Hospitals, data centres and factories with a 160 kW uninterruptible power supply (UPS) must take it out of circuit for service without losing the load. They need a wall-mounted maintenance bypass panel, worked by hand, beside the UPS. One electrician moves the load to mains, isolates the UPS at input and output, locks it off and later reverses the steps. Switch positions and two 24 V lamps driven by the UPS must be visible with the door shut. The UPS also needs a contact reporting the true position of each switching device.

It is used a few times a year for 20 years, indoors. Site fuses protect it. Spares for the switching devices must come from us.

We are a medium-sized switchgear maker with sheet metal, machining, moulding and assembly shops. Regular suppliers offer castings, extrusions, springs, rubber, stampings, plating, wiring and standard electrical parts.

| Need | Target or limit |
|---|---|
| System | 400 V, three-phase and neutral, 50 Hz; UPS input to 300 A, output and load 231 A |
| Insulation; fault | 8 kV impulse (8 mm in air); 10 kA behind site fuses |
| Heat at full load | 150 W at most |
| Site cables | four circuits of single cores to 185 mm², 24 mm thick; M10 lugs to 37 mm wide, M8 for earth; from above or below; 150 N on a terminal |
| Signal cable | 10 cores, 0.5 to 1.5 mm² |
| Size over everything | 900 wide, 1350 high, 360 mm deep |
| Mass without site cables | 50 kg, for two fitters |
| Hand effort | 150 N at most; controls of the switching devices survive 200 N at their ends |
| Padlock | shackle 6 to 8 mm; only when contacts are open |
| Door | opens 95° or more; IP20 when open |
| Surroundings | 0 to 40 °C |
| Volume; works cost | 500 a year; €1,300 |

---

**Never dropping the load**

160 kW at 400 V is 160,000 / (1.732 × 400) = 231 A. The UPS input may draw 300 A while it recharges.

An ordinary changeover switch would be simplest, but it opens one supply before it closes the other. I use three separate switches: Q1 feeds the UPS, Q2 joins its output to the load, and Q3 joins mains to load. The operator puts the UPS on its internal bypass, closes Q3, then opens Q2 and Q1. One path is always closed. The price is that nothing enforces the order; the lamps only advise. A wrong step can cut a hospital's supply or join the inverter to mains out of phase. Before release Q2 and Q3 need an interlock that enforces the order by the UPS's lamp signals, as no signal core is spare, with a keyed release for a dead UPS.

Bought switches would save tooling, but then the spares would not be ours. I make them, in two frames: 400 A for Q1, 250 A for Q2 and Q3. All three share one spring mechanism, so its parts run at 1,500 sets a year. That is my main answer to the cost aim.

**A column of switches beside the cables**

Three switches in a row take 222 + 2 × 181 = 584 mm over their feet. The cable lanes need 277 mm. At the 900 mm limit that leaves 37 mm inside, and the earth bar with its studs stands 47 mm off the wall. So the switches form a column at the left: Q1, Q3, Q2 from the top. Short vertical copper links then join Q1 to Q3 and Q3 to Q2.

Twelve phase cables in one tier would need 11 × 40 + 37 = 477 mm and longer bars. I use two tiers, with studs in lanes 40 mm apart. Every phase cable runs straight from roof or floor. Beside a 37 mm lug the next cable is 40 − 18.5 − 12 = 9.5 mm away.

The cabinet is 800 × 1200 × 300 mm. Depth follows the switches: their faces stand 245 mm from the wall, the handles reach 281.5 mm, and the pane starts at 295.8 mm.

**Fifty kilograms**

The body is 1 mm DC01. Its roughly 2 m² would gain 8 kg at 1.5 mm, on a total of about 47 kg, which breaks the limit. Thin sheet needs help where it is loaded: 3 mm pads at the wall anchors, a strip behind the hinges, and doublers under the earth studs.

The dead-front covers are 1.2 mm aluminium, about 3.0 kg. In steel they would weigh 8.7 kg, again too much. The mounting plate, cable rails and bridges are aluminium too. So are the gland plates, which lets single cores pass without heating a steel plate. The 1.2 mm steel door carries a 2 mm polycarbonate pane over a 624 × 1005 mm window.

**Breaking current at the spring's speed**

A handle geared straight to the contacts would move them as slowly as a hesitant hand. Instead, the handle turns a gear sector of 20 mm pitch radius. A quarter turn lifts a steel rack on a nylon slide by 31.4 mm, which carries a compression spring across a pivot. A knee of steel links then snaps over and swings the crossbar 60°. Polyurethane buffers take the blows.

Each pole has a pair of copper blades that bridges two fixed knives and opens a gap of about 12 mm at both ends. Springs press each knife with 24 N a side, or 30 N in Q1. Five notched steel plates at each gap split and cool the arc. BMC cases hold the poles.

The handle needs an estimated 5.4 N m. At 56 mm out on the shorter handle that is 96 N.

**A padlock that tells the truth**

A shackle through the handle pushes a pin into a slot in the switch face, and the slot lies only at OFF. If contacts weld, a second pin on the toggle meets the upper links and stops the handle about 17° short, so the shackle cannot pass while the rack holds. The position contacts are microswitches worked by the crossbars, not the handles.

**Copper**

Q1's path uses 30 × 5 mm bars: 300 / 150 = 2.0 A/mm². The other phase bars are 20 × 5 mm: 231 / 100 = 2.3 A/mm², rising to 3.4 beside a post-screw hole. Thinner bars would raise the heat in proportion. Parallel bars keep 10 mm apart.

A post stands near each phase stud. The worst is UPS input L1, 56 mm across from its post: 150 × 56 / (23 × 5² / 6) = 88 MPa in bending, with some twist besides.

**Open door, closed panel**

Behind the door, two covers leave about 10 mm to the body's lip and 2 mm round the switch faces. Each hangs on two pins while its screws are out. Friction stays hold the door, and their slots stop it at 108°.

**How the pieces are made**

At 500 cabinets, sheet parts and bars are laser cut and bent without dedicated tools. Flush studs clinched into laser-cut holes locate the mounting plate, cable rails, bridges and post brackets on the back. Handles, housings and mechanism covers are injection moulded with drafted, ribbed walls; BMC cases are compression moulded. The 45,000 arc plates a year justify blanking. Pivots and pins are turned, and the pivots are case hardened. The racks are milled from 20 × 10 mm steel bar.

I buy fasteners, insulating posts, lamps, the lamp breaker, microswitches, rail terminals, wiring duct and gasket.

**Order of assembly**

1. Clinch the studs, weld the body and door, and coat them with earth points masked.
2. Glue the crossbars round their blades and the racks on their slides, rivet the mechanisms and close the switches.
3. Bolt switches, posts and bars to the mounting plate, and wire it on the bench.
4. Fit gland plates, neutral and earth bars and rear rails, then the loaded plate, the front rails, and the lamp breaker and plug socket, which are wired in place.
5. Connect and fit the covers, hang the glazed door and test every circuit.

**Check against the brief**

- Uninterrupted transfer: missed, as the lamps only advise and a wrong step can drop the load. The interlock has yet to be worked out: what blocks the handles of Q2 and Q3, whether the lamps' signals have the power for it, and how the key releases it. The model doesn't have it.
- Visibility, lamps and position contacts: met, as handles and lamps lie within the door's window and each crossbar works a contact; each microswitch must be set on assembly.
- Switch spares: met, the switch pieces are made to our own drawings, except standard fasteners, wire clips and the microswitches.
- Current: sections as above; temperature rise to be tested. The neutral bar is unswitched; whether the sites allow that must be asked of the buyer.
- 8 kV and 10 kA: to be tested. The switches have no trip and rely on the site's fuses, whose type and largest rating the buyer must still name.
- Heat: estimated at 90 W, rated 120 W; to be tested.
- Site cables: met for the phase cables' lanes, lugs and direction. 150 N gives 88 MPa in the worst phase bar, besides the twist; half-hard copper yields at about 200, so the drawings must name that temper. Neutral and earth have four studs each, M10 and M8; the neutral bar, earth bar and posts are to be tested.
- Signal cable: met, ten terminals for up to 2.5 mm². All ten cores are in use; whether the lamps' four can also work the interlock is to be checked.
- Size: met, 800 × 1200 × 327 mm over the latch knob, within 900 × 1350 × 360.
- Mass: the pieces add up to about 47.1 kg, which is the mass I state. That leaves only 2.9 kg under 50 kg for the interlock; to be weighed.
- Hand effort: 96 N, to be tested.
- 200 N on a handle: on the 100 mm handle this is 20 N m. The stop sees 1.1 kN on about 40 mm², 28 MPa. With welded contacts the rack sees 1 kN, about 110 MPa if one tooth takes it at its tip. Moist PA6-GF30 breaks at about that stress, and a stripped rack would let the padlock on over live contacts. So the rack is steel C45, which yields above 300 MPa; the slide under it and its forks are nylon, as insulation. Two pegs of the slide hold the rack: even 1.1 kN on one of them, with the teeth's side thrust, is 1,100 / 43 = 26 MPa in shear. The forks see about 24 MPa in bending. The handle's nylon seat isn't shown to hold: without help from the cross pin, the shaft's flats press up to 3 × 20,000 / (2 × 20 × 4²) = 94 MPa into it. Before release the pin's share must be worked out, or a steel insert added. To be tested.
- Padlock: met by geometry for 6 to 8 mm: the hole is 8.5 mm, and a 6 mm shackle still pushes the pin 3 mm into its slot. With welded contacts it is to be tested, with 200 N on the handle and the contacts held shut.
- Door: met, 108° against 95°. IP20: to be tested with the finger.
- 0 to 40 °C: to be tested with the heat run. Twenty years of use: to be tested by repeated switching.
- Volume: processes are chosen for 500 a year. Cost: not costed, and the interlock adds to it, so a costing against €1,300 is due before release; the shared mechanism and untooled sheet parts serve it.

Service has a fixed order: the right cover comes off and is unplugged before the left, and the roof's power gland plate comes out only after the top cable rail.

design.py (build123d, millimetres) builds the pieces and their assembly, and ends with product, the parts list, where each made piece names the folder of its shop programs. Its other words: bodies: what moves as one, the first standing still; joins: how the copies of a body hold; joints: a tree, each at 0 in the pose drawn; stops: copies that meet at the end of a range; loops: pins that close a linkage; couples: gears, screws, belts and cables; followers: pushed along until they touch; springs: their two ends; order: each copy with the way it comes from, and how far; show: about six seconds of the product at work; stands: false if it is held, hung or bolted down; mounted: what a wall, door or bench holds; yearly: how many are made in a year; spec: the ratings, loads, sizes and flows of such a product; harnesses: wires and cables with their ends, holds and runs, cut to length. Part 1 of 6:

FILE: design.py
"""Wall-mounted maintenance bypass panel for a 160 kW, 400 V UPS."""
import math
from collections import namedtuple
from functools import cache

from build123d import *


# Places on the panel are (across from the middle, height, depth from the wall).

SIDES = (-1, 1)
DRAFT, FINE_DRAFT, CHAMFER, FINE_BLEND = 1, 0.75, 0.5, 0.5
PLAY, SLIP = 0.2, 0.1  # clearances in moulded or cut holes, and in reamed, broached or keyed ones

# Body
WIDTH, HEIGHT, DEPTH = 800, 1200, 300
BODY_T, BODY_DEPTH, BEND_R = 1, 276, 1.5
LIP, RIM_DEPTH = 22, 294.8  # lip round the opening, and the rim that squeezes the gasket by a third
RELIEF, CORNER_GAP = 0.7, 0.3
ANCHOR_X, ANCHOR_Y, ANCHOR_HOLE = 340, 540, 11  # four M10 wall anchors
PAD, PAD_T = 45, 3
LIFT_DEPTH, LIFT_IN, LIFT_LEG, LIFT_BOLT, LIFT_PLUG_L = 142, 21, 36, 8, 10  # two eye bolts M8, ISO 3266, screw in over the centre of gravity
Gland = namedtuple("Gland", "x depth long wide studs")
POWER_GLAND = Gland(135, 121, 410, 190, [(x, y) for x in (-170, 0, 170) for y in (-104, 104)])
SIGNAL_GLAND = Gland(-260, 121, 160, 150, [(x, y) for x in (-60, 60) for y in (-84, 84)])
GLAND_T, GLAND_LAP = 1.5, 18
STUD, STUD_L, STUD_HOLE = 5, 12, 7  # flush studs clinched into the body's sheets, whose nuts take 3 N m, and the holes in what they hold
POST_PAD, PAD_STUD, PAD_STUD_L = 36, 6, 10  # a flush stud in a doubler, on which a post stands flat
EARTH_PAD, EARTH_PAD_T, EARTH_PAD_R = (48, 22), 2, 3  # a doubler carries each earth stud and leaves the outside unpierced
EARTH_STUD_L, BOND_STUD_L, EARTH_WASHER = 30, 20, (6.4, 12, 1.6)  # for the earth bar, and for a lead's lug between two nuts
BRACKET_T, FOOT, FOOT_HOLE_AT = 1.5, 24, 14

# Door
DOOR_T, DOOR_DEEP, DOOR_CHAMFER = 1.2, 20, 10
DOOR_SIDE = 17  # the side flanges swing 2.5 clear of the body's lip
WINDOW_W, WINDOW_H = 624, 1005
PANE_T, PANE_LAP, PANE_R, TAPE_T = 2, 15, 3, 1
GASKET_W, GASKET_T = 10, 6
HINGE_X, HINGE_DEPTH, HINGE_HEIGHTS = 392, 288, (150, 600, 1050)
LEAF_H, LEAF_T, HINGE_PIN, HINGE_PIN_L, HINGE_WASHER = 20, 8, 5, 32, (5.2, 8, 1)
HINGE_STRIP, HINGE_STRIP_T = (960, 10), 3  # keeps the leaves in line and spreads their load along the rim
DOOR_KNUCKLE, DOOR_LEAF_HEEL, DOOR_SWING = 9, 7, 108
KEEPER_X, KEEPER_DEPTH, KEEPER_L = 340, 287, 20  # a screw under the rim keeps the shut door on its pins
# A friction stay in the gutter at top and bottom holds the door at any angle, and ends its swing 7 degrees before its edge would meet the hinges.
ARM_X, ARM_DEPTH, ARM_L, ARM_W = 282, 287, 275, 14  # its pivot on the body, and its arm
ANGLE_LEVEL, ANGLE_FOOT, ANGLE_RIM, ANGLE_L = 13, 10, 9, 40  # the angles that carry pivot and slot
ARM_BUSH, ARM_SCREW, ARM_SCREW_L, ARM_NUT_HOLE = 8, 4, 10, 5.4  # the bush stands on the sheet round the nut's hole
ARM_WASHER, WAVE_WASHER, WAVE_GAP = (8.4, 16, 1.6), (8.4, 16, 0.5), 0.8
LATCH_X, KNOB_SLANT, KNOB_H = -350, 42, 23
KNOB_OUTLINE = ((-37, 6.5), (-22, 13), (0, 16), (22, 13), (37, 6.5))  # along, half width
KNOB_FORM = (3, 5)  # lean of its sides, fall of its crown
KNOB_BOSS, KNOB_SPINE_FOOT = (19.5, 15.5), 10
ROSE_W, ROSE_DROP, ROSE_T = 36, 32, 4
BARREL_D, BARREL_FLATS, BARREL_BORE = 22, 20, 14
SPINDLE_D, SPINDLE_FLATS, SPINDLE_SQUARE, SPINDLE_IN_KNOB = BARREL_BORE - PLAY, 10, 8, 15
CAM_SCREW, CAM_SCREW_CORE, CAM_THREAD_L, CAM_CORE_L = 5, 4.2, 9, 12
CAM_T, CAM_W, CAM_REACH, CAM_WASHER = 4, BARREL_D, 36, (5.3, 15, 1.2)
STOP_LUG, CAM_NOTCH_D = (15, 75), 13.4  # the barrel's lug, from and to in degrees, stands in a notch of the cam
RAMP_L, RAMP_W, RAMP_LAND = 16, 15, 1  # the cam's lead-in
CAM_BACK = DEPTH - BODY_DEPTH + BODY_T  # from the door's face to the back of the lip
RING_AT, RING_BORE, RING_CORD, RING_GROOVE, KNOB_PIN_AT = -8, 11, 2, 2.7, 8

# Covers
COVER_T, COVER_FLANGE, COVER_X, COVER_Y = 1.2, 12, 375, 575  # under 12 from the body's lip all round (IP20)
LEFT_DEPTH, STEP, STEP_X = 241, 25, -78
RIGHT_DEPTH = LEFT_DEPTH + STEP
LEFT_EDGE = -80  # behind the step
TAB_REACH, TAB_W, TAB_END, TAB_FOOT, TAB_CHEEK, TAB_NOTCH = 41, 30, 16, 16, (22, 10), 34
HANG_AT, HANG_PIN, HANG_PIN_L, HANG_HOLE = 10, 4, 12, 5.5  # a cover hangs on pins in its two upper brackets while its screws are out
PULL_KNOBS = [(345, s * 250) for s in SIDES]  # behind the door's frame
COVER_HOLE = 7  # for M5, with room for the scatter of the welded brackets
SCREW_X, SCREW_Y = WIDTH / 2 - BODY_T - TAB_REACH, HEIGHT / 2 - BODY_T - TAB_REACH
SCREW_ROWS = (-500, 0, 500)
LEFT_SCREWS = [*[(-SCREW_X, y, 0) for y in SCREW_ROWS], *[(-150, -s * SCREW_Y, s * 90) for s in (1, -1)]]  # x, y, the way its bracket points
RIGHT_SCREWS = [*[(SCREW_X, y, 180) for y in SCREW_ROWS], *[(-10, -s * SCREW_Y, s * 90) for s in (1, -1)]]
COVER_EARTH_X, COVER_EARTH_HEIGHT = 345, 330
CONTROL_HEIGHT, BREAKER_X, LAMP_XS = 810, -45.5, (29.5, 104.5)
LAMP_HOLE = 22.3  # 22 mm hole, IEC 60947-5-1
LABEL_T = 0.25
HAZARD_LABEL, HAZARD_AT = (150, 84), (135, 1028)
MIMIC_LABEL, MIMIC_AT = (209, 229), (131, 272)
LAMP_LABEL, LAMP_LABEL_AT = (205, 40), (32, 857)
NAME_LABEL, NAME_LABEL_RISE = (104, 30), 25

# Switches: across, up and out from the middle of the back; a mechanism bay and three poles of double-break knife contacts.
# Two sprung blades grip each knife, with 24 N (250 A) or 30 N (400 A) a side; a fault current draws them together.
Spring = namedtuple("Spring", "outside wire coils free fitted")
Frame = namedtuple("Frame", "amps face_w face_h shaft_x outline pole_x pitch half_w half_h room_y bar_w bolt bolt_y lap blade_t knife_deep arc_w spring")
F250 = Frame(amps=250, face_w=130, face_h=81, shaft_x=-16, outline=((-27, 5), (-15, 13), (2, 17.5), (20, 16), (40, 12), (56, 8.5)),
             pole_x=-12.5, pitch=35, half_w=76.5, half_h=65, room_y=40.5, bar_w=20, bolt=8, bolt_y=54, lap=10,
             blade_t=4, knife_deep=17, arc_w=23, spring=Spring(10, 1.2, 2.5, 12, 8.5))
F400 = Frame(amps=400, face_w=167, face_h=125, shaft_x=-20, outline=((-32, 5), (-19, 13), (0, 17.5), (22, 15), (45, 12.5), (72, 10.5), (92, 8.5)),
             pole_x=-14.5, pitch=45, half_w=97, half_h=92, room_y=48, bar_w=30, bolt=10, bolt_y=78, lap=14,
             blade_t=5, knife_deep=23, arc_w=31, spring=Spring(10, 1.3, 2.5, 11.5, 8.5))
SWITCH_X, Q1_HEIGHT, Q3_HEIGHT, Q2_HEIGHT = -194.5, 888, 594, 379
SWITCHES = {"Q1": (F400, Q1_HEIGHT), "Q3": (F250, Q3_HEIGHT), "Q2": (F250, Q2_HEIGHT)}
FACE_GAP = 2
SPLIT, FLOOR_T, WALL = 37.5, 3, 2.5  # the case parts at the crossbar's axis
CASE_TOP = 2 * SPLIT
CASE_WALL, POCKET_R, BAY_HALF, CASE_SCREW_OUT, CASE_SCREW_Y = 3, 1, 19.6, 5.5, 30
FIN_T, BOSS_R, EAR_T = 4, 6, 5
CASE_SCREW_L, CASE_WASHER, NUT_SEAT, NUT_POCKET = 80, (4.3, 9, 0.8), 7, 7.4  # the mounting plate keeps a loose nut within its screw's reach
SPIGOT_D, SPIGOT_H, PEG_D = 7.6, 2, 4  # spigots locate the cover on the base, pegs the operator on the cover
FOOT_OUT, FOOT_IN, FOOT_W, FOOT_T = 7, 9, 16, 5
BAR_T, HEAD_Y = 5, 31  # a terminal's head is trapped in the case
KNIFE_T, KNIFE_NOSE, KNIFE_TENON, BRAZE_GAP = 6, 22, 5, 0.05
KNIFE_LAND, KNIFE_WEDGE = 2, 60  # its wedge and the blades' bevels catch a pair that is 2.6 off centre
BLADE_W, BLADE_L, BLADE_BEVEL, BLADE_HOLE = 14, 58, (2.5, 1), 4
BLADE_GAP, BLADE_FLOAT, BLADE_GUIDE, BLADE_SPIGOT = 5.2, 1, 0.4, 6  # a blade may spread by its float; a rib of the crossbar guides the pair
BUFFER_BACK, BUFFER_TIP, BUFFER_RIB, BUFFER_LIP, BLADE_BUFFER_W = 6, 17.5, 4, 3, 16  # a buffer behind each end of a pair ends the opening snap
BUFFER_SET = 0.2  # the drive spring presses so far into a buffer
CROSSBAR_SWING, BLADE_TOUCH = 60, 15  # degrees from ON
DRUM_D, NECK_D, NECK_FLATS, FLATS_AT, RUN = 32, 24, 19, 48, 0.3  # RUN comes off the crossbar in its bearings
END_JOURNAL_D, END_BEARING, POLE_KEY, NECK_CONE = 14, (6.3, 48), (22, 10), 10.5
AUX_CAM_D, AUX_CAM_FLATS = 20, 14.4
CHUTE_NEAR, CHUTE_NOTCH, ARC_T, CHEEK_T = 22.4, 30, 1.5, 1.5
ARC_LEVELS, ARC_TAB, ARC_GAP = (8, 12.5, 17, 21.5, 26), 7, 1.5
VENT_RIM, VENT_DEEP, SCREEN_HOLE, SCREEN_PITCH = 3, 28, 3, 6
SHIELD_T, SHIELD_HOLE, SHIELD_SCREW_IN, SHIELD_BOSS_D, SHIELD_PILOT_L = 1.5, 3.4, 6, 8, 10

# Toggle mechanism: places are (up, out) from the crossbar's axis, layers count from its middle plane.
# The toggle carries the drive spring across the upper links' pivot, and the knee snaps over whatever the hand's speed.
# At ON the links stand straight and lock the crossbar. If the knee has not snapped by BLOCK_ANGLE, the toggle's second pin meets
# the upper links' eccentric heads and forces it over: welded contacts stop the handle there, short of OFF and of the padlock's slot.
CRANK_T, CRANK_R, CRANK_HUB, CRANK_HEAD = 8, 20, 34, 14
MECHANISM_FROM_SHAFT = -34.5
LINK_T, LINK_EYE, LINK_PIN, PIN_END, PIN_PRESS = 2, 12, 6, 4, 0.04
UPPER_LINK_L, LINK_PIVOT, LINK_PIVOT_COLLAR = 46, (0, 73), 9
LINK_HEAD, LINK_HEAD_AT, LINK_NOSE_AT, BLOCK_PIN_R, BLOCK_ANGLE = 28, 6, 51, 37, 17
LINK_CHEEK_AT = (38, -6)  # at ON the upper link's cheek still lies over the toggle pivot's end
LOWER_LINK_T, LOWER_LINK_WAIST, CRANK_PIN_L = 3, 10, 14
KNEE_BUFFER_OUTS, KNEE_BUFFER_W = (18, 31.5), 20  # the lower links end the closing snap on a buffer
KNEE_OVERRUN = (2.5, 3.5)  # degrees that the buffers may give at OFF and at ON
TOGGLE_PIVOT, TOGGLE_PIVOT_D, TOGGLE_R, TOGGLE_OVERRUN, TOGGLE_WAIST, TOGGLE_RIM = (-2, 33), 8, 61, 2, 13.5, 6
DRIVE_SPRING_D, DRIVE_WIRE, DRIVE_COILS, DRIVE_FREE = 22.5, 4, 5, 48.3  # ground ends; 540 to 1020 N; the handle takes 5.4 N m to close and 5.2 to open
DRAW_REACH, DRAW_W, DRAW_T, DRAW_HEAD = 54.5, 11.6, 2.5, (4.5, 20)  # draw bars cross inside the drive spring, guide it and squeeze it
DRAW_RELIEF = 1.5  # a hollow in the end of each head clears the opposite pin at OFF
SPRING_SEAT_D, DRAW_ROOT_R = 22, 0.8  # a seat at each end of the spring lies on the heads of the draw bars
SNAP_ANGLES = (23, 73)  # degrees of the handle, opening and closing, with greased pivots and contacts
UPPER_LINK_LAYER = DRIVE_SPRING_D / 2 + 0.3
TOGGLE_LAYER = UPPER_LINK_LAYER + LINK_T + PLAY
FRAME_LAYER = TOGGLE_LAYER + LINK_T + PLAY
FRAME_T, FRAME_RIM, FRAME_TOWER, FRAME_END = 2, 7, 18, 39.5
STAYS, STAY_D, STAY_SCREW, STAY_SCREW_L = [(s * 34, 26) for s in SIDES], 10, 4, 16
SADDLE_W, SADDLE_DEEP, BAY_WINDOW = 22, 1.2, (37.9, 62)
RIVET_D, RIVET_HEAD, RIVET_HEAD_H = 5, 7.5, 0.8

# Rotary operator: levels count from the deck of the mechanism cover
DECK_H, DECK_LEDGE, RIB_T, RIB_H, RIB_BLEND = 66, (8, 1.5), 1.5, 7, 0.7
DECK_RIB_XS, SKIRT_R = (13, 42), 4  # from the shaft
REST_OUT, REST_T, REST_IN, REST_GAP = 4.2, 2, 10, 0.5  # ribs on the ledges back the left cover
FACE_R, FACE_EDGE = 3.5, 2.5
HOUSING_H, HOUSING_ROOM, SEAT_D, BEARING_D = 18, 15, 13, 17
TAPPING, TAPPING_L, TAPPING_PILOT = 2.9, 9.5, 2.4
LID_SCREW_X, LID_SCREW_IN, LID_BOSS_D, PEDESTAL_D, PEDESTAL_BORE, PEDESTAL_H = -10, 10, 6, 11, 7, 7
RATING_FIELD, FIELD_DEEP, FIELD_BLEND = (-30, 28, 18, 29), 0.5, 0.4
TYPE_FIELD = (35, 62, 6, 17)
NAME_SLOT_X, NAME_SLOT_Y, NAME_SLOT_DEEP = 30, (19, 25), 1
MODULE, TEETH, BACKLASH, PRESSURE_ANGLE = 2.5, 16, 0.2, 20
PITCH_R, THROW = MODULE * TEETH / 2, 90
STROKE = PITCH_R * math.radians(THROW)
DRIVE_LEVEL, SECTOR_T, SECTOR_HUB, SECTOR_TEETH, RACK_TEETH, ROOT_R = 7, 8, 12, 6, 5, 0.3 * MODULE
SLIDE_L, SLIDE_H, SLIDE_LAP, SLIDE_OVERRUN = 40, 12.5, 2.5, 0.6
RACK_BAR, RACK_PEG, RACK_PEG_H = 20, 8, 4  # the steel rack's width over its teeth, and the slide's pegs that hold it
RACK_PEGS = [(-10.3, s * 12) for s in SIDES]  # from the pitch line
STOP_X, STOP_Y, STOP_W, STOP_T, STOP_L = 6.5, 18, 7, 3, 30  # the sector's stops at OFF and ON, from the shaft
FORK_W, FORK_T, FORK_DEEP, FORK_TINE, FORK_LEAD = 22.5, 3, 16, 6, 1.5
FORK_X = -32.5  # from the shaft, between the toggle levers
SHAFT_D, SHAFT_FLATS, JOURNAL_D, COLLAR_D, COLLAR_T, SHAFT_FOOT, SHAFT_IN_HANDLE = 12, 9, 8, 16, 2, -WALL, 20
HANDLE_LEVEL, HANDLE_H, HUB_D, HUB_T, HANDLE_PIN_AT = HOUSING_H + 0.5, 36, 48, 3, 12
HANDLE_LEAN, HANDLE_FALL = 1, 3  # of its sides and its crown
HANDLE_WALL, HANDLE_BOSS, SPINE_T, SPINE_FOOT = 3, (20, 17), 1.8, 15
CROSS_PIN, HANDLE_PIN_L, KNOB_PIN_L = 4, 30, 24
LOCK_AT, LOCK_TRAVEL, LOCK_STEM = 30, 6, 6  # the pin stays over the face, which has a slot for it at OFF only
LOCK_SLOT_W, LOCK_SLOT_ANGLE = 6.4, 3  # the pin finds its slot wherever the handle rests at OFF
LOCK_HEAD, LOCK_HEAD_AT, LOCK_RIM, LOCK_RAMP, LOCK_TIP = 19.8, 19.8, 22.8, 30, 1
SHACKLE_AT, SHACKLE_HOLE = 26.5, 8.5  # for a shackle of 6 to 8
LOCK_BORE, LOCK_CHAMBER, LOCK_BOSS_D, LOCK_BOSS_BLEND = 20.5, 18.5, 25, 1
LOCK_BUSH_D, LOCK_BUSH_H, LOCK_SLEEVE = LOCK_BORE + 0.1, 3.5, 9  # the bush's seat is knurled
LOCK_SPRING = Spring(11.2, 0.7, 5, 24, LOCK_HEAD_AT - LOCK_BUSH_H)

# Auxiliary microswitch: on the switch cover's left wall, worked by a cam on the crossbar as the blades enter the knives
# Its carrier is slid in its slots and clamped so that the cam holds the roller midway between its switching point and its stop.
AUX_AT = (5.2, 24.3)  # up and out from the crossbar's axis
CARRIER_T, CARRIER_W, CARRIER_SCREW_UP, CARRIER_SCREW_PITCH, CARRIER_SLOT, CARRIER_TRAVEL = 2.5, 8.6, 14, 12, 3.2, 2.6
CARRIER_WASHER = (3.2, 7, 0.5)
AUX_PITCH, AUX_T, AUX_SCREW, AUX_SCREW_L = 9.5, 6.4, 2, 8
AUX_TABS, AUX_TAB_W, AUX_TAB_ROOT, AUX_TAB_END = {"COM": -8, "NO": 0.8, "NC": 8}, 2.8, -2.9, -10.4  # tabs 2.8 x 0.5, IEC 61210
AUX_HINGE, AUX_LEVER_W = (-8.6, 7.6), 3.6
AUX_ROLLER, AUX_ROLLER_AT, AUX_PLUNGER_X, AUX_LIFT, AUX_SWING = 4.8, (16, 3.4), -2.5, 12.5, 10.5

# Mounting plate and bars
PLATE_DEPTH, PLATE_T, PLATE_X, PLATE_HEIGHTS = 86, 2, (-328, -72), (220, 1100)
HORN_HEIGHTS, HORN_TIP = (25, 1175), 16  # the right leg runs on as a beam to floor and roof, where the back sheet is stiff
PIER_PITCH, PIER_W, ARCH_H = 205, 36, 61  # the left leg stands on five piers
PLATE_STUD_HEIGHTS = ([PLATE_HEIGHTS[0] + PIER_W / 2 + k * PIER_PITCH for k in range(5)], (37, 335, 640, 955, 1163))  # left, right
PLATE_WINDOW_X = (-260, -124)
PLATE_WINDOWS = ((240, 305), (345, 413), (453, 520), (560, 628), (668, 786), (826, 950), (990, 1080))  # for cooling air
LEG_WINDOWS, LEG_WINDOW_PITCH, LEG_WINDOW = 4, 215, (185, 52)
POST_X, POST_D, LOW_POST, HIGH_POST = -86, 25, 20, 40
POST_THREAD = {LOW_POST: 8, HIGH_POST: 13}
SPACER_H, SPACER_D = HIGH_POST - LOW_POST - BAR_T, {8: 20, 10: 25}
CLEAR = {4: 4.5, 5: 5.5, 6: 6.6, 8: 9, 10: 11}  # holes for screws
CLINCH_HOLE, KNURL, DOWEL_PRESS = 6.4, 0.1, 0.03
PRESS_NUT = {8: (10.5, 12.7, 5.5), 10: (14, 17.4, 7.5)}  # hole, body, height
NUT_FLANGE_T = 2  # in copper a press nut has a flange as wide as the bolt's washer
CONICAL = {4: (4.3, 9, 1), 5: (5.3, 11, 1.2), 6: (6.4, 14, 1.5), 8: (8.4, 18, 2), 10: (10.5, 23, 2.5)}  # DIN 6796: bore, outside, thickness
BAR_END = 15  # from a lug's stud M8 or M10
MAINS_LINK_TAPER = 21
INPUT_HEIGHTS, MAINS_HEIGHTS = (1080, 1040, 1000), (775, 735, 695)  # L1, L2, L3
LOAD_PITCH, OUTPUT_HEIGHTS = 30, (240, 270, 300)
LOAD_HEIGHTS = tuple((Q2_HEIGHT + Q3_HEIGHT) / 2 + k * LOAD_PITCH for k in (-1, 0, 1))
# Every phase has a stud M10 in a lane of its own from floor to roof, 20 clear of the bars that it crosses: a lug to 37 wide (185 mm2) may point up or down.
# The UPS's cables lie in a front tier of lanes, mains and load in a rear tier.
LUG_STUD, LUG_PAD, FIRST_LANE, LANE_PITCH = 10, 30, -45, 40
STUD_XS = {name: [FIRST_LANE + (lane + 2 * k) * LANE_PITCH for k in range(3)] for name, lane in (("Input", 0), ("Output", 1), ("Mains", 1), ("Load", 2))}
PAD_SHIFT, PAD_LEAD = (LUG_PAD - F250.bar_w) / 2, 10  # a narrow bar widens downwards before its end post
STUD_HEIGHTS = {"Input": (INPUT_HEIGHTS[1], *INPUT_HEIGHTS[1:]),  # L1 turns down, so that its lug ends below the cable rail
                "Output": [h - PAD_SHIFT for h in OUTPUT_HEIGHTS], "Mains": MAINS_HEIGHTS, "Load": [h - PAD_SHIFT for h in LOAD_HEIGHTS]}
JOGGLE, JOGGLE_IN, DROP_X, BAR_BEND_R = 20, 17, -62, 6  # a bar steps forward to its stud; mains and load first drop behind the plate
SLEEVE_LS, SLEEVE_T, SLEEVE_IN = (90, 45), 0.8, 3  # where L1 and L2 cross other poles' arc vents
END_POST_IN, END_POST_HOLE, PAD_POST_IN = 49, 7, 28  # a post stands beside each stud: before the joggle, or under the pad of mains L1
END_POST_AT = {name: [(x - (PAD_POST_IN if (name, k) == ("Mains", 0) else END_POST_IN), STUD_HEIGHTS[name][k]) for k, x in enumerate(xs)] for name, xs in STUD_XS.items()}
INPUT_POST_X, OUTPUT_POST_X = -101, -110  # posts on the plate
POST_BRACKET, POST_BRACKET_DEPTH, POST_BRACKET_XS = (184, 110), 24, {"Mains": 46, "Load": 66}
POST_BRACKET_AT = {name: (x, STUD_HEIGHTS[name][1]) for name, x in POST_BRACKET_XS.items()}
POST_BRACKET_HOLES = [(s * 70, t * (POST_BRACKET[1] / 2 + FOOT_HOLE_AT)) for s in SIDES for t in SIDES]
NEUTRAL_AT, EARTH_AT, COMMON_L, COMMON_FIX, COMMON_STUDS = (260, 775), (690, 125), 222, 100, (-63, -21, 21, 63)  # the earth bar by height and depth on the right wall
PLATE_STUDS = [(x + s * FOOT_HOLE_AT, h) for s, x, heights in zip(SIDES, PLATE_X, PLATE_STUD_HEIGHTS) for h in heights]
POST_BRACKET_STUDS = [(x + u, h + v) for x, h in POST_BRACKET_AT.values() for u, v in POST_BRACKET_HOLES]

# Channels across the lanes: rails to which each tier's cables are tied, and bridges for the front tier's posts.
# A leg stands on the back sheet or on the mounting plate; a negative flange points at the wall.
Leg = namedtuple("Leg", "x depth holes")
Channel = namedtuple("Channel", "legs face t wide flange slots heights")
FRONT_TIER, REAR_TIER = PLATE_DEPTH + HIGH_POST + JOGGLE + BAR_T, POST_BRACKET_DEPTH + LOW_POST + JOGGLE + BAR_T
RAILS_END, LEG_STRAIGHT, TIE_SLOT_PITCH, TIE_SLOT = 220, 14, 25, (14, 6)
CABLE_RAIL = Channel((Leg(-80, BODY_T, (-15, 15)), Leg(RAILS_END, BODY_T, (-15, 15))), FRONT_TIER, 2, 36, -14, 11, (100, 1155))
MIDDLE_RAIL = Channel((Leg(PLATE_X[1], PLATE_DEPTH, (0,)), Leg(RAILS_END, BODY_T, (-10, 10))), FRONT_TIER, 2, 36, -12, 11, (600,))
REAR_RAIL = Channel((Leg(-20, BODY_T, (0,)), Leg(RAILS_END, BODY_T, (0,))), REAR_TIER, 1.5, 32, -12, 9, (340, 920))
POST_BRIDGE = Channel((Leg(PLATE_X[1], PLATE_DEPTH, (-29, 29)), Leg(135, BODY_T, (-30, 0))), PLATE_DEPTH + LOW_POST, 2, 92, 10, 0, (STUD_HEIGHTS["Output"][1], 1025))

# Controls
RAIL_W, RAIL_H, RAIL_TROUGH, RAIL_L, RAIL_SLOT_PITCH = 35, 7.5, 27, 85, 25  # DIN rail, IEC 60715
RAIL_SHIFTS = (16, 8.5)  # the rails of Q10 and X1 lie so far right of the middle of their screws
DIN_FOOT = 5.5  # a device reaches so far behind the rail's face
BREAKER_W, BREAKER_H, BREAKER_NOSE, BREAKER_SHOULDER, BREAKER_FRONT = 35.6, 85, 45, 44, 60
BREAKER_PIVOT, BREAKER_THROW, BREAKER_ENTRY = (-7, 55), 60, 24
BRACKET_RISE, BRACKET_W, BRACKET_TOE, BREAKER_BRACKET_T = 126, 32, 22, 2.5  # its web stands edge on, left of the first lane
BRACKET_CRANK, BRACKET_CRANK_AT, BRACKET_SCREW_PITCH = 22, (-14, -48), 16  # its foot lies between Q1's foot and case screw
STRIP_AT, WAYS, WAY_W, WAY_H, WAY_ENTRY, END_STOP_W = (-287, 1070), 10, 5.2, 47.7, 17, 8  # signal terminals
DUCT_X, DUCT_HEIGHTS, DUCT_W, DUCT_H, DUCT_T = -316, (360, 980), 20, 30, 1.2
DUCT_SLOTS, DUCT_SLOT, DUCT_PITCH, DUCT_SCREWS = 49, 8, 12.5, (-260, 0, 260)
GROMMETS, GROMMET_HOLE = ((-271, 1010), (-88, Q1_HEIGHT)), 12
LAMP_D, LAMP_BEZEL, LAMP_LENS, LAMP_FRONT = 22, 36, 28, 12
LAMP_BACK, LAMP_BAY, LAMP_SCREW_X, LAMP_FORK_T = 42, -33, 6, 0.8
SOCKET_W, SOCKET_H, SOCKET_FRONT, SOCKET_ENTRY = 23, 42, 28, 16  # the lamps' socket X2, on the rail beside Q10
SOCKET_POLES, SOCKET_PITCH, SOCKET_MOUTH = 4, 5.08, (20.5, 8, 9)  # for a pluggable terminal block, pitch 5.08
SOCKET_X = BREAKER_X + (BREAKER_W + SOCKET_W) / 2 + END_STOP_W

# Wiring: the 24 V wires share the cabinet with bare 400 V bars, and are insulated for 600 V
SIGNAL_WIRE, LAMP_WIRE, EARTH_WIRE = "0.5 mm2 white 600 V", "0.75 mm2 {} 600 V", "6 mm2 green-yellow flex"
SIGNAL_AMPS, LAMP_AMPS = 0.01, 0.02
CLIP_BORE, CLIP_AT, AUX_CLIP_AT = 5, 4, (-15, 26)  # the clip beside each microswitch, and its bore over its base
P_CLIP_W, P_CLIP_T, P_CLIP_BEND, P_CLIP_HOLE, P_CLIP_REACH = 10, 1.2, 1, 4.4, 8
EARTH_CLIP, SLEEVE_CLIP = 5, 7  # P-clips for an earth lead, and for four lamp wires in their sleeve
CLIP_STUD, CLIP_STUD_L, CLIP_STUD_FLANGE = 4, 12, (5.5, 1)  # weld studs ISO 13918 PT leave the far face unmarked
WIRE_TIE_SLOT, WIRE_TIE_SPAN = (6, 2.5), 8  # two slots leave a bridge for a cable tie
STRIP_TIE_AT, SITE_TIE_DEPTH = (-312, 1000), 40  # under X1, and on the plate's piers for a signal cable that comes from the floor
BRACKET_TIE_ROW, BRACKET_TIE_DEPTHS = 826, (128, 178)  # on the web of Q10's bracket
PLATE_CLIPS = ((-200, 965, -90), (-104, 936, 0))  # behind the plate, round a window: across, height and turn
COVER_CLIP_AT, LAMP_LOOP = (sum(LAMP_XS) / 2, 745), 95  # the lamps' lead hangs in a loop, so that the right cover comes forward to be unplugged
EARTH_LOOP = 160  # an earth lead hangs in a loop, so that its cover lifts out with it on
# The door's earth lead is gripped in a bracket behind a notch of the right cover, and hangs in a loop behind the door's frame.
LEAD_X, LEAD_HEIGHT, LEAD_NOTCH = 338, 520, 17
LEAD_BRACKET_W, LEAD_BRACKET_FOOT, LEAD_BRACKET_END = 26, 20, 12
BUSHING_HOLE, BUSHING_HEAD, BUSHING_HEAD_T, BUSHING_L, BUSHING_BORE = (11.1, 10), (14, 12.4), 5.6, 14, 4.8  # the lead's lug passes the hole
DOOR_CLIP_AT, DOOR_LOOP, DOOR_LOOP_R = (362, 500), 75, 20
# Free lengths of the wires, between their ends and what holds them
STRIP_TAILS = (52, 52, 54, 56, 58, 62, 40, 40, 40, 40)  # at X1:1 to 10
AUX_TAIL, AUX_SPURS, DUCT_RUNS = 55, {"Q1": 80, "Q3": 85}, {"Q1": 115, "Q3": 290, "Q2": 305}  # tabs to clip, clip to duct, up the duct
SLEEVE_RUNS = (120, 112, 145, 51)  # the lamps' feed, from X1 over two clips and two ties
BREAKER_TAIL, RETURN_RUN, BREAKER_LINK, SOCKET_TAIL = 148, 135, 85, 28  # round Q10 and X2
LAMP_LOOP_L, LAMP_TAILS = 270, (85, 75, 75, 85)  # plug to clip, clip to lamps
EARTH_LOOP_L, DOOR_RUNS = 340, (100, 200, 47)  # a cover's lead; the door's before, in and after its loop

CUT, COMMON = Mode.SUBTRACT, Mode.INTERSECT
UP = (Align.CENTER, Align.CENTER, Align.MIN)


# ---------------------------------------------------------------- sketches and features

def turned(x, y, degrees):
    c, s = math.cos(math.radians(degrees)), math.sin(math.radians(degrees))
    return x * c - y * s, x * s + y * c


def towards(a, b):
    """The direction from a to b, in degrees."""
    return math.degrees(math.atan2(b[1] - a[1], b[0] - a[0]))


def reached(start, length, degrees):
    return tuple(a + b for a, b in zip(start, turned(length, 0, degrees)))


def apex(a, from_a, b, from_b, side=1):
    """The point at these distances from a and b, left of the line between them (side -1: right)."""
    base = math.dist(a, b)
    return reached(a, from_a, towards(a, b) + side * math.degrees(math.acos((base ** 2 + from_a ** 2 - from_b ** 2) / (2 * base * from_a))))


def outline(corners, z=0):
    """A face through corners (x, y) or (x, y, radius), at level z."""
    points = [c[:2] for c in corners]
    if sum(a[0] * b[1] - b[0] * a[1] for a, b in zip(points, points[1:] + points[:1])) < 0:
        points.reverse()
    with BuildSketch(Plane.XY.offset(z)) as sketch:
        Polygon(*points, align=None)
        for x, y, radius in (c for c in corners if len(c) > 2 and c[2]):
            fillet(sketch.vertices().sort_by_distance((x, y, 0))[0], radius)
    return sketch.sketch


def rect(x0, x1, y0, y1, z=0, r=0):
    return outline([(x0, y0, r), (x1, y0, r), (x1, y1, r), (x0, y1, r)], z)


def centred(w, h, x=0, y=0, z=0, r=0):
    return rect(x - w / 2, x + w / 2, y - h / 2, y + h / 2, z, r)


def flatted(d, flats, z=0):
    """A round section with two flats."""
    with BuildSketch(Plane.XY.offset(z)) as sketch:
        Circle(d / 2)
        Rectangle(2 * d, flats, mode=COMMON)
    return sketch.sketch


def fan(reach, start, end, z=0):
    """A face between two rays from the origin, in degrees."""
    return outline([(0, 0), *[turned(reach, 0, start + (end - start) * k / 4) for k in range(5)]], z)


def belted(*discs):
    """The face inside a belt round discs (x, y, diameter), taken anticlockwise."""
    pairs = list(zip(discs, discs[1:] + discs[:1]))
    normals = [towards(a, b) - math.degrees(math.acos((a[2] - b[2]) / 2 / math.dist(a[:2], b[:2]))) for a, b in pairs]
    with BuildSketch() as sketch:
        with BuildLine():
            for k, (a, b) in enumerate(pairs):
                CenterArc(a[:2], a[2] / 2, normals[k - 1], (normals[k] - normals[k - 1]) % 360)
                Line(*[reached(disc[:2], disc[2] / 2, normals[k]) for disc in (a, b)])
        make_face()
    return sketch.sketch


def folded(path, t, r=BEND_R):
    """The section of a sheet that lies left of path, bent with inside radius r."""
    points = [Vector(p) for p in path]
    ways = [(b - a).normalized() for a, b in zip(points, points[1:])]
    near, far = [], []
    for p, a, b in zip(points, ways[:1] + ways, ways + ways[-1:]):
        q, turn = p + Vector(-a.Y - b.Y, a.X + b.X) * (t / (1 + a.dot(b))), round(a.cross(b).Z, 6)
        near.append((p.X, p.Y, turn and r + t * (turn > 0)))
        far.append((q.X, q.Y, turn and r + t * (turn < 0)))
    return outline(near + far[::-1])


def rounds(d, z0, z1, at=((0, 0),), mode=Mode.ADD, draft=0):
    """Round bosses or holes from z0 to z1; with draft they narrow towards z1."""
    with BuildSketch(Plane.XY.offset(z0)) as sketch:
        with Locations(*at):
            Circle(d / 2)
    if not draft:
        return extrude(sketch.sketch, z1 - z0, mode=mode)
    radii = (d / 2, d / 2 - abs(z1 - z0) * math.tan(math.radians(draft)))
    with Locations(*[(x, y, min(z0, z1)) for x, y in at]):
        return Cone(*(radii if z1 > z0 else radii[::-1]), abs(z1 - z0), align=UP, mode=mode)


def holes(d, at=((0, 0),)):
    with Locations(*at):
        Hole(d / 2)


def tie_bridges(t, *planes):
    """Pairs of slots in a sheet that lies under each plane; the wires run along the plane's x."""
    with BuildSketch(*planes) as sketch:
        with GridLocations(0, WIRE_TIE_SPAN, 1, 2):
            SlotOverall(*WIRE_TIE_SLOT)
    extrude(sketch.sketch, -t, mode=CUT)


def cross_hole(d, x, z):
    with Locations(Location((x, 0, z), (90, 0, 0))):
        Hole(d / 2)


def mill_flats(across, z0, z1):
    for s in SIDES:
        extrude(centred(2 * across, across, y=s * across, z=z0), z1 - z0, mode=CUT)


def tube(outside, bore, length):
    with BuildPart() as part:
        rounds(outside, 0, length)
        holes(bore)
    return part.part


def revolved(profile):
    """A turned body about z through (diameter, z)."""
    revolve(Plane.XZ * outline([(0, profile[0][1]), *[(d / 2, z) for d, z in profile], (0, profile[-1][1])]), Axis.Z)


def land(d, z0, z1):
    """A length of a turned profile, with a lead-in at z0."""
    return [(d - 2 * CHAMFER, z0), (d, z0 + math.copysign(CHAMFER, z1 - z0)), (d, z1)]


def both_ends(half):
    """A turned profile from its first half."""
    return half[:-1] + [(d, 2 * half[-1][1] - z) for d, z in half[-2::-1]]


def flat_plate(w, h, t, r=0):
    with BuildPart() as part:
        extrude(centred(w, h, r=r), t)
    return part.part


def flat_ring(w, h, band, t):
    with BuildPart() as part:
        with BuildSketch():
            Rectangle(w + band, h + band)
            Rectangle(w - band, h - band, mode=CUT)
        extrude(amount=t)
    return part.part


def grip_section(stations, inset, z):
    """The outline of a grip with round ends, drawn in by inset."""
    half = [(x, w - inset) for x, w in stations]
    with BuildSketch(Plane.XY.offset(z)) as sketch:
        with BuildLine():
            for s in SIDES:
                flank = Spline(*[(x, s * w) for x, w in half[::-s]])
                TangentArc(flank @ 1, ((flank @ 1).X, -(flank @ 1).Y), tangent=flank % 1)
        make_face()
    return sketch.sketch


def grip(stations, height, lean, fall, blend, inset=0, boss=None):
    """A grip whose sides lean in and whose crown falls towards the tail; with inset, the hollow in it, which a boss in the tail may part."""
    crown = stations[-1][0] ** 2 / (2 * fall)
    with BuildPart() as part:
        loft([grip_section(stations, inset, -bool(inset)), grip_section(stations, inset + lean, height + 1)])
        if boss:
            rounds(LOCK_BOSS_D, height + 2, -2, boss, CUT, FINE_DRAFT)
            fillet(part.edges(Select.NEW).sort_by(SortBy.LENGTH)[-4:], LOCK_BOSS_BLEND)
        with BuildSketch(Plane.XZ):
            with Locations((0, height - crown)):
                Circle(crown - inset)
        extrude(amount=HUB_D, both=True, mode=COMMON)
        fillet(part.faces().filter_by(GeomType.CYLINDER).edges(), blend)
    return part.part


def blend_level(edges, level, radius=RIB_BLEND):
    fillet(edges.filter_by_position(Axis.Z, level - 0.01, level + 0.01), radius)


def socket(part, d, flats, engaged, depth):
    """A drafted socket that closes on the flats at the end of its shaft."""
    mouth = 2 * engaged * math.tan(math.radians(FINE_DRAFT)) - SLIP / 2
    extrude(flatted(d + mouth, flats + mouth), depth, taper=FINE_DRAFT, mode=CUT)
    blend_level(part.edges(Select.LAST), depth)


def blend_root(hollow, height):
    """Blends the boss just left standing in a grip's hollow into the crown."""
    fillet(hollow.edges(Select.NEW).filter_by_position(Axis.Z, 2 * height / 3, height), RIB_BLEND)


def rib_section(t, top, foot):
    """A drafted rib that hangs from top, with a rounded edge."""
    tip = t / 2 - (top - foot) * math.tan(math.radians(FINE_DRAFT))
    return outline([(-t / 2, top), (-tip, foot, FINE_BLEND), (tip, foot, FINE_BLEND), (t / 2, top)])


def spine(hollow, start, end, top, foot):
    """A rib along a grip, left standing in its hollow and blended into it."""
    extrude(Plane.YZ.offset(start) * rib_section(SPINE_T, top, foot), end - start, mode=CUT)
    fillet(hollow.edges(Select.NEW), FINE_BLEND)


# ---------------------------------------------------------------- body

@cache
def make_body_shell():
    rim_x, rim_y = WIDTH / 2 - LIP, HEIGHT / 2 - LIP
    side = [(WIDTH / 2, 0), (WIDTH / 2, BODY_DEPTH), (rim_x, BODY_DEPTH), (rim_x, RIM_DEPTH)]
    with BuildPart() as part:
        extrude(Plane.XZ * folded([(-x, z) for x, z in side[::-1]] + side, BODY_T), HEIGHT / 2, both=True)
        for s in SIDES:  # room for the lips of roof and floor
            extrude(centred(2 * (rim_x + BEND_R + RELIEF), 2 * LIP, y=s * (rim_y + LIP), z=BODY_DEPTH / 2), DEPTH, mode=CUT)
        with GridLocations(2 * ANCHOR_X, 2 * ANCHOR_Y, 2, 2):
            Hole(ANCHOR_HOLE / 2)
        holes(STUD, [(x, h - HEIGHT / 2) for x, h in BACK_STUDS])
    return part.part


@cache
def make_floor():
    lip_x, wall_x = WIDTH / 2 - LIP + BEND_R + RELIEF, WIDTH / 2 - BODY_T
    front, root = BODY_T - BODY_DEPTH, BODY_T - BODY_DEPTH + BEND_R + RELIEF
    with BuildPart() as part:
        extrude(Plane.YZ * folded([(-RIM_DEPTH, LIP), (-BODY_DEPTH, LIP), (-BODY_DEPTH, 0), (-BODY_T, 0)], BODY_T), lip_x, both=True)
        for s in SIDES:
            slit = s * (lip_x + BEND_R)
            extrude(outline([(s * lip_x, -BODY_T), (s * wall_x, -BODY_T, 2), (s * wall_x, front, 2), (slit, front), (slit, root), (s * lip_x, root)]), BODY_T)
            extrude(rect(s * (wall_x - LIP - CORNER_GAP), s * wall_x, -DEPTH, 0, LIP - BEND_R - RELIEF), LIP, mode=CUT)  # the rim ends between the side rims
        for gland in (POWER_GLAND, SIGNAL_GLAND):
            extrude(centred(gland.long, gland.wide, gland.x, -gland.depth, r=6), BODY_T, mode=CUT)
            holes(STUD, [(gland.x + x, y - gland.depth) for x, y in gland.studs])
    return part.part


@cache
def make_roof():
    floor = make_floor()
    with BuildPart() as part:
        mirror(floor, Plane.XY)
        holes(CLEAR[LIFT_BOLT], [(s * (WIDTH / 2 - BODY_T - LIFT_IN), -LIFT_DEPTH) for s in SIDES])
    return part.part


@cache
def make_wall_pad():
    with BuildPart() as part:
        rounds(PAD, 0, PAD_T)
        holes(ANCHOR_HOLE)
    return part.part


@cache
def make_post_pad():
    with BuildPart() as part:
        rounds(POST_PAD, 0, PAD_T)
        holes(PAD_STUD)
    return part.part


@cache
def make_earth_pad():
    with BuildPart() as part:
        extrude(centred(*EARTH_PAD, r=EARTH_PAD_R), EARTH_PAD_T)
        holes(PAD_STUD)
    return part.part


@cache
def make_lifting_bracket():
    """In the corner between roof and side wall."""
    with BuildPart() as part:
        extrude(Plane.XZ * folded([(LIFT_LEG, 0), (0, 0), (0, -LIFT_LEG)], PAD_T, PAD_T), PAD / 2, both=True)
        holes(PRESS_NUT[LIFT_BOLT][0], [(LIFT_IN, 0)])
    return part.part


@cache
def make_cover_bracket():
    """A channel whose tapered cheeks each have a foot on the wall."""
    w, root, end, (deep, tip) = TAB_W / 2, BRACKET_T + BEND_R + RELIEF, TAB_REACH + TAB_END, TAB_CHEEK
    with BuildPart() as part:
        extrude(Pos(0, 0, -deep) * folded([(0, w + TAB_FOOT), (0, w - BRACKET_T), (root, w - BRACKET_T)], BRACKET_T), deep - root)
        mirror(about=Plane.XZ)
        extrude(Plane.YZ.offset(root) * folded([(w, -deep), (w, 0), (-w, 0), (-w, -deep)], BRACKET_T), end - root)
        extrude(Plane.XZ * outline([(root, -deep), (end, -deep), (end, -tip)]), w, both=True, mode=CUT)
        holes(CLINCH_HOLE, [(TAB_REACH, 0)])
        holes(HANG_PIN, [(TAB_REACH + HANG_AT, 0)])
    return part.part


@cache
def make_lead_bracket():
    """Carries the bushing of the door's earth lead, and closes the right cover's notch from behind."""
    wall = WIDTH / 2 - BODY_T - LEAD_X
    with BuildPart() as part:
        extrude(Plane.XZ * folded([(wall, -LEAD_BRACKET_FOOT), (wall, 0), (-LEAD_BRACKET_END, 0)], BRACKET_T), LEAD_BRACKET_W / 2, both=True)
        fillet(part.edges().filter_by(Axis.Z).group_by(Axis.X)[0], LEAD_BRACKET_END / 2)
        extrude(flatted(*BUSHING_HOLE), -BRACKET_T, mode=CUT)
    return part.part


def gland_plate(gland):
    """Blank, pierced on site; aluminium, so that single cores may pass through it."""
    with BuildPart() as part:
        extrude(centred(gland.long + 2 * GLAND_LAP, gland.wide + 2 * GLAND_LAP, r=6), GLAND_T)
        holes(STUD_HOLE, gland.studs)
    return part.part


@cache
def make_power_gland_plate():
    return gland_plate(POWER_GLAND)


@cache
def make_signal_gland_plate():
    return gland_plate(SIGNAL_GLAND)


def hat(x0, x1, rise, t, r=BEND_R):
    """A hat section with its top face at 0."""
    return Plane.XZ * folded([(x1 + FOOT, t - rise), (x1, t - rise), (x1, 0), (x0, 0), (x0, t - rise), (x0 - FOOT, t - rise)], t, r)


def channel_feet(c, depth, heights=None):
    """The fixings of the legs that stand at this depth."""
    return [(leg.x + s * FOOT_HOLE_AT, h + y) for h in heights or c.heights for s, leg in zip(SIDES, c.legs) if leg.depth == depth for y in leg.holes]

BACK_STUDS = PLATE_STUDS + POST_BRACKET_STUDS + [at for c in (CABLE_RAIL, MIDDLE_RAIL, REAR_RAIL, POST_BRIDGE) for at in channel_feet(c, BODY_T)]


def channel_leg(c, s, leg, bend):
    """It widens or narrows from the channel's web to suit its foot."""
    rise, neck = c.face - leg.depth, c.wide / 2 - bend
    straight = min(LEG_STRAIGHT, rise / 3)
    edges = [[(u * neck, 0), (u * neck, -straight), (y + u * FOOT / 2, straight - rise), (y + u * FOOT / 2, -rise)] for u, y in zip(SIDES, (leg.holes[0], leg.holes[-1]))]
    with BuildPart() as part:
        extrude(Plane.XZ * folded([(leg.x + s * FOOT, c.t - rise), (leg.x, c.t - rise), (leg.x, 0), (leg.x - s * bend, 0)][::s], c.t, c.t), c.wide, both=True)
        extrude(Plane.YZ * outline(edges[0] + edges[1][::-1]), WIDTH / 2, both=True, mode=COMMON)
    return part.part


def channel(c):
    """A channel on two legs, with its face at z = 0."""
    bend, (left, right) = math.ceil(2 * c.t + RELIEF), c.legs
    legs = [channel_leg(c, s, leg, bend) for s, leg in zip(SIDES, c.legs)]
    y, root = math.copysign(c.wide / 2, -c.flange), -c.t * (c.flange > 0)
    with BuildPart() as part:
        extrude(Plane.YZ.offset(left.x + bend) * folded([(y, c.flange), (y, root), (-y, root), (-y, c.flange)], c.t, c.t), right.x - left.x - 2 * bend)
        add(legs)
        if c.slots:
            with BuildSketch():
                with Locations(((left.x + right.x) / 2, 0)), GridLocations(TIE_SLOT_PITCH, 0, c.slots, 1):
                    SlotOverall(*TIE_SLOT)
            extrude(amount=-c.t, mode=CUT)
        holes(STUD_HOLE, channel_feet(c, BODY_T, [0]))
        if left.depth == PLATE_DEPTH:
            holes(CLEAR[5], channel_feet(c, PLATE_DEPTH, [0]))
    return part.part


@cache
def make_cable_rail():
    return channel(CABLE_RAIL)


@cache
def make_middle_cable_rail():
    return channel(MIDDLE_RAIL)


@cache
def make_rear_cable_rail():
    return channel(REAR_RAIL)


@cache
def make_post_bridge():
    blank = channel(POST_BRIDGE)
    with BuildPart() as part:
        add(blank)
        holes(CLEAR[6], [(x, h - height) for height, posts in zip(POST_BRIDGE.heights, BRIDGE_POSTS) for x, h, _ in posts])
    return part.part


# ---------------------------------------------------------------- door

@cache
def make_door():
    x, y, flat = WIDTH / 2, HEIGHT / 2, WIDTH / 2 - DOOR_CHAMFER
    side = [(x, -DOOR_SIDE), (x, -DOOR_CHAMFER), (flat, 0)]
    bend, fold_x = DOOR_T + BEND_R, flat - 2
    with BuildPart() as part:
        extrude(Plane.XZ * folded(side + [(-u, z) for u, z in side[::-1]], DOOR_T), y - bend, both=True)
        extrude(Plane.YZ * folded([(y, -DOOR_DEEP), (y, 0), (-y, 0), (-y, -DOOR_DEEP)], DOOR_T), fold_x, both=True)
        ear = [(fold_x, -bend - RELIEF), (flat + bend + RELIEF, -bend - RELIEF), (x, -DOOR_CHAMFER), (x, -DOOR_SIDE), (fold_x, -DOOR_DEEP)]
        for s in SIDES:  # the top and bottom flanges close the chamfered corners
            for level in (-y, y - DOOR_T):
                extrude(Plane.XZ * outline([(s * u, z) for u, z in ear], level), DOOR_T)
        extrude(centred(WINDOW_W, WINDOW_H, r=1), -DOOR_T, mode=CUT)
        extrude(Pos(LATCH_X, 0) * flatted(BARREL_D + 2 * PLAY, BARREL_FLATS + PLAY), -DOOR_T, mode=CUT)
        with Locations(Location((KEEPER_X, -y, KEEPER_DEPTH - DEPTH), (90, 0, 0))):
            Hole(CLINCH_HOLE / 2, DOOR_T)
        cross_hole(CLEAR[8], ARM_X, ARM_DEPTH - DEPTH)  # way in for the stays' pivot screws
    return part.part


@cache
def make_window_pane():
    return flat_plate(WINDOW_W + 2 * PANE_LAP, WINDOW_H + 2 * PANE_LAP, PANE_T, PANE_R)


@cache
def make_hinge_strip():
    return flat_plate(*HINGE_STRIP, HINGE_STRIP_T, 2)


@cache
def make_body_leaf():
    root = WIDTH / 2 - LIP + HINGE_STRIP_T - HINGE_X
    with BuildPart() as part:
        with BuildSketch():
            Circle(LEAF_T / 2)
            Rectangle(-root, LEAF_T, align=(Align.MAX, Align.CENTER))
        extrude(amount=LEAF_H)
        holes(HINGE_PIN - DOWEL_PRESS)
    return part.part


@cache
def make_door_leaf():
    face = HINGE_DEPTH - DEPTH + DOOR_T
    corner = WIDTH / 2 - DOOR_CHAMFER - HINGE_X - DOOR_T * math.tan(math.radians(22.5))
    r = DOOR_KNUCKLE / 2
    with BuildPart() as part:
        extrude(outline([(-r, 0), (-DOOR_LEAF_HEEL, face), (corner, face, 2), (r, face + r - corner), (r, 0)]), LEAF_H)
        rounds(DOOR_KNUCKLE, 0, LEAF_H)
        holes(HINGE_PIN + PLAY)
    return part.part


ARM_OPEN = turned(ARM_X - HINGE_X, ARM_DEPTH - HINGE_DEPTH, DOOR_SWING)  # the arm's pivot, from the hinge of the open door
ARM_SLANT = math.degrees(math.asin((ARM_DEPTH - HINGE_DEPTH - ARM_OPEN[1]) / ARM_L))
ARM_SLOT = (ARM_X - ARM_L - ARM_BUSH, HINGE_X + ARM_OPEN[0] - turned(ARM_L, 0, ARM_SLANT)[0] + (ARM_BUSH - PLAY) / 2)


def stay_angle(half, reach):
    """An angle whose foot is welded on at y = reach."""
    way = 1 if reach > 0 else -1
    extrude(Plane.YZ * folded([(reach, -ANGLE_FOOT), (reach, 0), (-way * ANGLE_RIM, 0)][::way], BRACKET_T), half, both=True)


@cache
def make_stay_bracket():
    with BuildPart() as part:
        stay_angle(ANGLE_L / 2, ARM_DEPTH - BODY_DEPTH)
        holes(ARM_NUT_HOLE)
    return part.part


@cache
def make_stay_rail():
    """The end of its slot stops the open door."""
    slot = ARM_SLOT[1] - ARM_SLOT[0]
    with BuildPart() as part:
        stay_angle(slot / 2 + ANGLE_RIM, ARM_DEPTH - DEPTH + DOOR_T)
        with BuildSketch():
            SlotOverall(slot, ARM_BUSH + PLAY)
        extrude(amount=-BRACKET_T, mode=CUT)
    return part.part


@cache
def make_stay_arm():
    with BuildPart() as part:
        extrude(belted((0, 0, ARM_W), (-ARM_L, 0, ARM_W)), BRACKET_T)
        holes(ARM_BUSH)
        holes(ARM_NUT_HOLE, [(-ARM_L, 0)])
    return part.part


ARM_GAP = WAVE_GAP + ARM_WASHER[2]
STAY_BUSH_PROFILE = [(ARM_BUSH - PLAY, 0), (ARM_BUSH - PLAY, ARM_GAP + BRACKET_T), (ARM_WASHER[1], ARM_GAP + BRACKET_T), (ARM_WASHER[1], ARM_GAP + 2 * BRACKET_T)]


@cache
def make_stay_bush():
    """Its length sets the squeeze of the wave washer."""
    with BuildPart() as part:
        revolved(STAY_BUSH_PROFILE)
        holes(ARM_SCREW + PLAY)
    return part.part


@cache
def make_latch_barrel(reamed=True):
    end, r = PLAY - CAM_BACK, ROSE_W / 2
    with BuildPart() as part:
        extrude(outline([(-r, -ROSE_DROP, 6), (r, -ROSE_DROP, 6), (r, r, r - 1), (-r, r, r - 1)]), ROSE_T, taper=DRAFT)
        fillet(part.edges().group_by(Axis.Z)[-1], 1.5)
        extrude(flatted(BARREL_D, BARREL_FLATS), end - CAM_T)  # M22 x 1.5
        extrude(fan(BARREL_D, STOP_LUG[1], STOP_LUG[0] + 360, end), -CAM_T, mode=CUT)  # leaves the lug that stops the cam both ways
        rounds(BARREL_BORE + 1.2, ROSE_T, ROSE_T - 2, mode=CUT, draft=25)  # lead-in for the O-ring
        rounds(BARREL_BORE - PLAY, ROSE_T, end - CAM_T, mode=CUT, draft=FINE_DRAFT)
        if reamed:
            holes(BARREL_BORE)
    return part.part


@cache
def make_latch_knob(drilled=True):
    outside, inside = grip(KNOB_OUTLINE, KNOB_H, *KNOB_FORM, blend=2), grip(KNOB_OUTLINE, KNOB_H, *KNOB_FORM, inset=WALL, blend=0.8)
    with BuildPart() as hollow:
        add(inside)
        extrude(centred(*KNOB_BOSS, z=KNOB_H, r=6), -KNOB_H - 2, taper=DRAFT, mode=CUT)
        blend_root(hollow, KNOB_H)
        spine(hollow, -2 * KNOB_H, 2 * KNOB_H, KNOB_H, KNOB_SPINE_FOOT)
    with BuildPart() as part:
        add(outside)
        add(hollow.part, mode=CUT)
        socket(part, BARREL_BORE, SPINDLE_FLATS, SPINDLE_IN_KNOB, KNOB_H - WALL)
        if drilled:
            cross_hole(CROSS_PIN, 0, KNOB_PIN_AT)
    return part.part


SPINDLE_ENDS = (PLAY - CAM_BACK - CAM_T, ROSE_T + PLAY + SPINDLE_IN_KNOB)


def spindle_square(z=0):
    return Rot(0, 0, -KNOB_SLANT) * centred(SPINDLE_SQUARE - PLAY, SPINDLE_SQUARE - PLAY, z=z, r=1)


@cache
def make_latch_spindle():
    seat, (back, front) = ROSE_T + PLAY, SPINDLE_ENDS
    with BuildPart() as part:
        revolved(land(SPINDLE_D, front, -CAM_BACK))
        mill_flats(SPINDLE_FLATS - SLIP, seat, front)
        extrude(spindle_square(back), -CAM_BACK - back)
        revolve(Plane.XZ * centred(2 * RING_CORD, RING_GROOVE, RING_BORE / 2 + RING_CORD, RING_AT), Axis.Z, mode=CUT)  # groove for the O-ring
        rounds(CAM_SCREW, back, back + CAM_THREAD_L, mode=CUT)  # M5
        rounds(CAM_SCREW_CORE, back, back + CAM_CORE_L, mode=CUT)
        cross_hole(CROSS_PIN, 0, seat + KNOB_PIN_AT)
    return part.part
